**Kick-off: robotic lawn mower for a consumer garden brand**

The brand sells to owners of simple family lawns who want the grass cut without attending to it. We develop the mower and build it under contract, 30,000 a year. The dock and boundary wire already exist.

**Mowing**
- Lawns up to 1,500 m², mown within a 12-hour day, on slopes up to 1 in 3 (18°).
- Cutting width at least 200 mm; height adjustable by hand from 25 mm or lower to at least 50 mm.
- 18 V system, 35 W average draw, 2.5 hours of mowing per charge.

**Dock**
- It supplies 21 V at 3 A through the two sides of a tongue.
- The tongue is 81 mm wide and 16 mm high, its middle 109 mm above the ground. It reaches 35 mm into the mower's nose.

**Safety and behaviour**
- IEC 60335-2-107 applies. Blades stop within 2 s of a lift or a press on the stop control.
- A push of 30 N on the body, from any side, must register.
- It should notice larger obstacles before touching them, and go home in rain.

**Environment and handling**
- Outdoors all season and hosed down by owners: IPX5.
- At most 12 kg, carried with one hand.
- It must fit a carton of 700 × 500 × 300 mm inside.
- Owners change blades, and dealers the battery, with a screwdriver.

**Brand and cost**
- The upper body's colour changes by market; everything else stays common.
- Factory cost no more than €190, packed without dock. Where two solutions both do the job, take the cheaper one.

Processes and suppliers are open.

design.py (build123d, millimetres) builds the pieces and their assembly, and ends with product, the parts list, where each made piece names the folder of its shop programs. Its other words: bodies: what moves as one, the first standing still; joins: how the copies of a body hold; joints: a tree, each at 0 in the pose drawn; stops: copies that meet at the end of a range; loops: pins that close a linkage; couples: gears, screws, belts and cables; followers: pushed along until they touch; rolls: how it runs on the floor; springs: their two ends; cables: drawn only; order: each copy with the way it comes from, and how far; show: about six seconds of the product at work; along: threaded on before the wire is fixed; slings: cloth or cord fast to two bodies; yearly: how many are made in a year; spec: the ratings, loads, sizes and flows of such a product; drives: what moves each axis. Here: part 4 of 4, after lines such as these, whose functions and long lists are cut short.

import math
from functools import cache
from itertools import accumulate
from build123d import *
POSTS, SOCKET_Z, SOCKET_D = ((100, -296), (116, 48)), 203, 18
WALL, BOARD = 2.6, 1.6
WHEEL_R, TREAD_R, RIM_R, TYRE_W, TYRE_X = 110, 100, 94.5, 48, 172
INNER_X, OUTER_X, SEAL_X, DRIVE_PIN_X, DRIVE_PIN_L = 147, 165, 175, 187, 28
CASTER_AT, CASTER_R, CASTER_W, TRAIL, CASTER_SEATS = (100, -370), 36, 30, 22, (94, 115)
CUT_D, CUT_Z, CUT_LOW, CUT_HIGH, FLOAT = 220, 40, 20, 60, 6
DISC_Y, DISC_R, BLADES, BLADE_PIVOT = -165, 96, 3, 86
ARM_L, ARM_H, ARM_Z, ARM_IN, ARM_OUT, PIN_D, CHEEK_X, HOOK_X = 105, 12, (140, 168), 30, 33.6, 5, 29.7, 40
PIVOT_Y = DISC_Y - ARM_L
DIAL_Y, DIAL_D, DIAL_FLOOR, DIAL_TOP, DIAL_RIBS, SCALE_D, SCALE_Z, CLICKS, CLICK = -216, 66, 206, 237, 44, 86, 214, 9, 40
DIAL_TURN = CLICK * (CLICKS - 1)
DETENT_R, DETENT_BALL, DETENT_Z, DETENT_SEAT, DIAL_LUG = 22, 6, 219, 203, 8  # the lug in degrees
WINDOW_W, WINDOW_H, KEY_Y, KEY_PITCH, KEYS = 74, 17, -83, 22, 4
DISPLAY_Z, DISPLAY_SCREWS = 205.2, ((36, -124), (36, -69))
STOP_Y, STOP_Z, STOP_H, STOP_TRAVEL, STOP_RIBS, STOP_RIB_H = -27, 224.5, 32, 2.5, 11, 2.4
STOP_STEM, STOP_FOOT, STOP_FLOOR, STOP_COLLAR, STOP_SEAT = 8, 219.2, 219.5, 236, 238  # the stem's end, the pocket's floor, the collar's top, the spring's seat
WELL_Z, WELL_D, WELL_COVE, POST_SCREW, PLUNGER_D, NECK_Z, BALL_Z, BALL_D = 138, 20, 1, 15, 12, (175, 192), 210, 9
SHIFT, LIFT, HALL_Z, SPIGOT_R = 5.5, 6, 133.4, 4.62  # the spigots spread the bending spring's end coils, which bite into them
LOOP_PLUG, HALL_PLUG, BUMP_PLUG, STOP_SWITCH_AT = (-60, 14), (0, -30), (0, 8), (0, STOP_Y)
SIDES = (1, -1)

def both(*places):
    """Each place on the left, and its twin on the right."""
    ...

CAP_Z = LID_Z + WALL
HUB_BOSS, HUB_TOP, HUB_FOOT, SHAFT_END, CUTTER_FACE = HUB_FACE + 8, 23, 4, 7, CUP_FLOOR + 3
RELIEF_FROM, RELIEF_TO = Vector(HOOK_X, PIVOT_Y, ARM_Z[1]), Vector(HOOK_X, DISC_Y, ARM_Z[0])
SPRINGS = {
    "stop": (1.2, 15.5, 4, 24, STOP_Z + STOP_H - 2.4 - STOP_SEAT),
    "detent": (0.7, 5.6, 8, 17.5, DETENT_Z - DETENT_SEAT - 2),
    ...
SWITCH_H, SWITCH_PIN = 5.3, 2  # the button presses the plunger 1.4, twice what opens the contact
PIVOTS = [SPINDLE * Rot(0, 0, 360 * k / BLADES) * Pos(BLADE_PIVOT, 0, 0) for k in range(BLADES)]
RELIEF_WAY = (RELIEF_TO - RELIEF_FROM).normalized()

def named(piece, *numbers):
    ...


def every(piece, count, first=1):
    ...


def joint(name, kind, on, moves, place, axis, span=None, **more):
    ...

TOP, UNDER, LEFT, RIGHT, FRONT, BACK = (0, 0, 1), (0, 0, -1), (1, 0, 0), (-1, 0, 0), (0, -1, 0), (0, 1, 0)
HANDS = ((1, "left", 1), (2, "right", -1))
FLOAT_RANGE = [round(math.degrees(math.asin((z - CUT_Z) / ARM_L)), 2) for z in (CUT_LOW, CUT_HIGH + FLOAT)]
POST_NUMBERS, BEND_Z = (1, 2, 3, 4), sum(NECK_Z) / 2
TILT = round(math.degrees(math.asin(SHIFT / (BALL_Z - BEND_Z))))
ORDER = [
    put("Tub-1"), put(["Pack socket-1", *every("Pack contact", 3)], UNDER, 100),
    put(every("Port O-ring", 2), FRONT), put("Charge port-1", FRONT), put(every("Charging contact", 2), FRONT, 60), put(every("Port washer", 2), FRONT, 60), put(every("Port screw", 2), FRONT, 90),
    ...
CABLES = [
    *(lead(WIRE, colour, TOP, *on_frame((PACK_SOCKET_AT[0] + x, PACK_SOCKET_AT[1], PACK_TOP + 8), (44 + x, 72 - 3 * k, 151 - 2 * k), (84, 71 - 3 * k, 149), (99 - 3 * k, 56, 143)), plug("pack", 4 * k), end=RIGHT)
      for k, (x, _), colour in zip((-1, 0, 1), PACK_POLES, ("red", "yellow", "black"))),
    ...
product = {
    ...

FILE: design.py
    "bodies": {
        "frame": [],
        **{f"{hand} wheel": [f"{p}-{n}" for p in ("Gearmotor shaft", "Shaft key", "Axle", "Inner bearing race", "Axle bearing race", "Axle circlip", "Drive pin", "Wheel", "Tyre", "Wheel washer", "Wheel nut", "Wheel cover")] for n, hand, _ in HANDS},
        **{f"{hand} fork": [*(f"{p}-{n}" for p in ("Caster fork", "Caster stem", "Caster spacer", "Stem clip", "Caster pin", "Caster clip")), *named("Caster bearing race", n, n + 2)] for n, hand, _ in HANDS},
        **{f"{hand} caster": [f"Caster wheel-{n}"] for n, hand, _ in HANDS},
        "dial": ["Dial-1", "Dial screw-1", "Dial cap-1", "Height cam-1"], "detent": ["Detent ball-1"], "lower arm": ["Float arm-1"], "upper arm": ["Float arm-2"],
        "carrier": ["Motor cup-1", "Cutter boot-1", "Cutter motor-1", "Cutter seal-1", "Boot tie-1", "Blade shield-1", *every("Motor screw", 3), *every("Shield screw", 3), *named("Float pin", 3, 4), *named("Float clip", 3, 4, 6), *every("Motor O-ring", 6)],
        "disc": ["Cutter rotor-1", "Disc hub-1", "Disc-1", *every("Disc screw", 4), *every("Blade insert", BLADES), *every("Blade screw", BLADES)],
        **{f"blade {k}": [f"Blade-{k}"] for k in range(1, BLADES + 1)},
        "stop": ["Stop button-1", "Stop washer-1", "Stop screw-1"], "switch pin": ["Stop switch pin-1"],
        "plungers": [*every("Post plunger", 4), *every("Magnet", 4), *every("Bending spring", 4)],
        "cover": ["Skirt-1", "Top shell-1", "Console surround-1", "Light lens-1", "Light board-1", "Magnet-5", *every("Skirt screw", 10), *every("Surround screw", 6), *every("LED", 6), *every("Light screw", 2),
                  *every("Rain electrode", 2), *every("Pin socket", 2), *every("Sensor sleeve", 2), *every("Ultrasonic head", 2), *every("Post socket", 4)],
        **{f"post {n}": [f"Post head-{n}"] for n in POST_NUMBERS},
    },
    "joins": [
        ["Rim gasket-1", "Tub-1", "press"], ["Pack socket-1", "Tub-1", "snap"], *([f"Tower cap-{n}", "Tub-1", "press"] for n in (1, 2)), ["Hatch gasket-1", "Hatch-1", "glue"],
        *([f"{a}-{n}", f"{b}-{n}", how] for n in (1, 2) for a, b, how in (
            ("Axle bearing", "Bearing housing", "press"), ("Axle seal", "Bearing housing", "press"), ("Axle bearing race", "Axle", "press"), ("Drive pin", "Axle", "press"),
            ("Inner bearing", "Bearing housing", "press"), ("Inner bearing race", "Axle", "press"), ("Axle circlip", "Axle", "snap"), ("Tyre", "Wheel", "press"), ("Wheel cover", "Wheel", "snap"),
            ("Caster stem", "Caster fork", "press"), ("Stem clip", "Caster stem", "snap"), ("Caster clip", "Caster pin", "snap"),
            ("Ultrasonic head", "Sensor sleeve", "press"), ("Pin socket", "Rain electrode", "press"))),
        *([f"Caster bearing-{n}", "Tub-1", "press"] for n in (1, 2, 3, 4)),
        ["Breather-1", "Lid-1", "glue"], ["Stop guide-1", "Lid-1", "press"], ["Cutter boot-1", "Motor cup-1", "press"], ["Boot tie-1", "Cutter boot-1", "clamp"],
        *([f"{a}-{n}", f"{b}-{n}", how] for n in (1, 2, 3, 4) for a, b, how in (("Float clip", "Float pin", "snap"), ("Magnet", "Post plunger", "press"), ("Bending spring", "Post plunger", "press"), ("Bending spring", "Post head", "press"), ("Post bellows", "Post cap", "press"))),
        *([f"Post socket-{n}", "Console surround-1" if n < 3 else "Skirt-1", "press"] for n in (1, 2, 3, 4)),
        ["Float clip-5", "Float pin-2", "snap"], ["Float clip-6", "Float pin-3", "snap"], ["Cutter seal-1", "Motor cup-1", "press"], ["Dial cap-1", "Dial-1", "glue"],
        *([insert, "Disc-1", "press"] for insert in every("Blade insert", BLADES)),  # melted in with a hot tip
        ["Key overlay-1", "Lid-1", "glue"], ["Key overlay-1", "Display window-1", "glue"], ["Display window-1", "Lid-1", "glue"], ["Light lens-1", "Console surround-1", "glue"], ["Magnet-5", "Console surround-1", "glue"],
        *([part, "Display board-1", "solder"] for part in ("Display-1", "Stop switch-1", *every("Key switch", KEYS))), *([led, "Light board-1", "solder"] for led in every("LED", 6)),
        *([f"Rain electrode-{n}", "Console surround-1", "press"] for n in (1, 2)), *([f"Sensor sleeve-{n}", "Top shell-1", "press"] for n in (1, 2)),
    ],
    "joints": [
        *(joint(f"{hand} wheel", "hinge", "frame", f"{hand} wheel", (side * OUTER_X, 0, WHEEL_R), LEFT) for _, hand, side in HANDS),
        *(joint(f"{hand} swivel", "hinge", "frame", f"{hand} fork", (side * CASTER_AT[0], CASTER_AT[1], CASTER_SEATS[0]), TOP) for _, hand, side in HANDS),
        *(joint(f"{hand} caster", "hinge", f"{hand} fork", f"{hand} caster", (side * CASTER_AT[0], CASTER_AT[1] + TRAIL, CASTER_R), LEFT) for _, hand, side in HANDS),
        joint("dial", "hinge", "frame", "dial", (0, DIAL_Y, DIAL_FLOOR), UNDER, (-DIAL_TURN / 2, DIAL_TURN / 2), holds_by=["Detent ball-1", "Dial-1"]),
        joint("detent", "slide", "frame", "detent", (0, DIAL_Y - DETENT_R, DETENT_Z), TOP, (-1.2, 0)),
        joint("float", "hinge", "frame", "upper arm", (0, PIVOT_Y, ARM_Z[1]), LEFT, FLOAT_RANGE),
        joint("carrier", "hinge", "upper arm", "carrier", (0, DISC_Y, ARM_Z[1]), LEFT),
        joint("lower arm", "hinge", "frame", "lower arm", (0, PIVOT_Y, ARM_Z[0]), LEFT),
        joint("disc", "hinge", "carrier", "disc", (0, DISC_Y, CUT_Z + CUTTER_FACE), TOP),
        *(joint(f"blade {k + 1}", "hinge", "disc", f"blade {k + 1}", tuple(p.position), TOP) for k, p in enumerate(PIVOTS)),
        joint("stop", "slide", "frame", "stop", (0, STOP_Y, STOP_COLLAR), UNDER, (0, STOP_TRAVEL)),
        joint("stop switch", "slide", "frame", "switch pin", (*STOP_SWITCH_AT, DISPLAY_Z + BOARD + SWITCH_H), UNDER, (0, SWITCH_PIN)),
        joint("lift", "slide", "frame", "plungers", (*POSTS[0], CAP_Z), TOP, (0, LIFT)),
        *(joint("bump" if n == 1 else f"post {n}", "hinge", "plungers", f"post {n}", (*p, BEND_Z), RIGHT, (-TILT, TILT), flexes=f"Bending spring-{n}") for n, p in zip(POST_NUMBERS, both(*POSTS))),
        joint("cover", "ball", "post 1", "cover", (*POSTS[0], BALL_Z), TOP, (-TILT - 1, TILT + 1)),
    ],
    "stops": [
        *({"joint": "dial", "at": side * DIAL_TURN / 2, "between": ["Dial-1", "Lid-1"]} for side in SIDES),
        {"joint": "stop", "at": 0, "between": ["Stop washer-1", "Lid-1"]}, {"joint": "stop", "at": STOP_TRAVEL, "between": ["Stop button-1", "Lid-1"]},
        {"joint": "lift", "at": 0, "between": ["Post plunger-1", "Lid-1"]}, {"joint": "lift", "at": LIFT, "between": ["Skirt-1", "Carry hook-1"]},
        *({"joint": "bump", "at": side * TILT, "between": ["Skirt-1", "Carry hook-1"]} for side in SIDES),
    ],
    "loops": [
        {"between": ["lower arm", "carrier"], "at": [0, DISC_Y, ARM_Z[0]], "axis": list(LEFT)},
        *({"between": [f"post {n}", "cover"], "at": [*p, BALL_Z], "type": "ball"} for n, p in zip(POST_NUMBERS[1:], both(*POSTS)[1:])),
    ],
    "couples": [{"follows": "float", "drive": "dial", "ratio": -FLOAT_RANGE[0] / (DIAL_TURN / 2), "between": ["Float arm-2", "Height cam-1"]}],
    "followers": [
        {"joint": "detent", "between": ["Detent ball-1", "Dial-1"], "toward": 1},
        {"joint": "stop switch", "between": ["Stop switch pin-1", "Stop screw-1"], "toward": -1},
    ],
    "springs": [
        {"copy": "Stop spring-1", "from": ["frame", [0, STOP_Y, STOP_SEAT]], "to": ["stop", [0, STOP_Y, STOP_SEAT + SPRINGS["stop"][4]]]},
        {"copy": "Detent spring-1", "from": ["frame", [0, DIAL_Y - DETENT_R, DETENT_SEAT]], "to": ["detent", [0, DIAL_Y - DETENT_R, DETENT_SEAT + SPRINGS["detent"][4]]]},
        {"copy": "Relief spring-1", "from": ["frame", list(RELIEF_FROM + RELIEF_WAY * (PIN_D / 2))], "to": ["carrier", list(RELIEF_TO - RELIEF_WAY * (PIN_D / 2))]},
        *({"copy": f"Return spring-{k + 1}", "from": ["plungers", [*p, WELL_Z + 3]], "to": ["frame", [*p, CAP_Z]]} for k, p in enumerate(both(*POSTS))),
        *({"copy": f"Bending spring-{n}", "from": ["plungers", [*p, NECK_Z[0]]], "to": [f"post {n}", [*p, NECK_Z[1]]]} for n, p in zip(POST_NUMBERS, both(*POSTS))),
    ],
    "slings": [["Cutter boot-1", "frame", "carrier"], *([f"Post bellows-{n}", "frame", f"post {n}"] for n in POST_NUMBERS)],
    "rolls": {"along": list(FRONT), "wheels": [[f"{hand} {kind}", f"{piece}-{n}"] for n, hand, _ in HANDS for kind, piece in (("wheel", "Tyre"), ("caster", "Caster wheel"))]},
    "drives": [
        *({"joint": f"{hand} wheel", "by": [f"Gearmotor-{n}", f"Gearmotor shaft-{n}"], "rated": 5, "peak": 6.2, "speed": 260} for n, hand, _ in HANDS),
        {"joint": "disc", "by": ["Cutter motor-1", "Cutter rotor-1"], "rated": 0.16, "peak": 0.3, "speed": 18000},
    ],
    "cables": CABLES,
    "order": ORDER,
    "show": [
        {"move": {"dial": DIAL_TURN / 2}, "seconds": 0.8}, {"move": {"dial": -2 * CLICK}, "seconds": 0.8}, {"light": True, "seconds": 0.2},
        {"move": {"roll": 450, "disc": -2160}, "seconds": 2, "steady": True}, {"move": {"bump": TILT, "disc": -2520}, "seconds": 0.3},
        {"move": {"bump": 0, "left swivel": 180, "right swivel": -180, "roll": 400, "disc": -3000}, "seconds": 0.5}, {"move": {"roll": 150, "disc": -4320}, "seconds": 1.2, "steady": True},
        {"move": {"stop": STOP_TRAVEL}, "seconds": 0.2}, {"move": {"stop": 0}, "seconds": 0.2},
    ],
    "spec": {"size": [454, 604, 257], "grams": 10000, "volts": 18, "watts": 35, "ip": 25, "run_hours": 2.5},
}
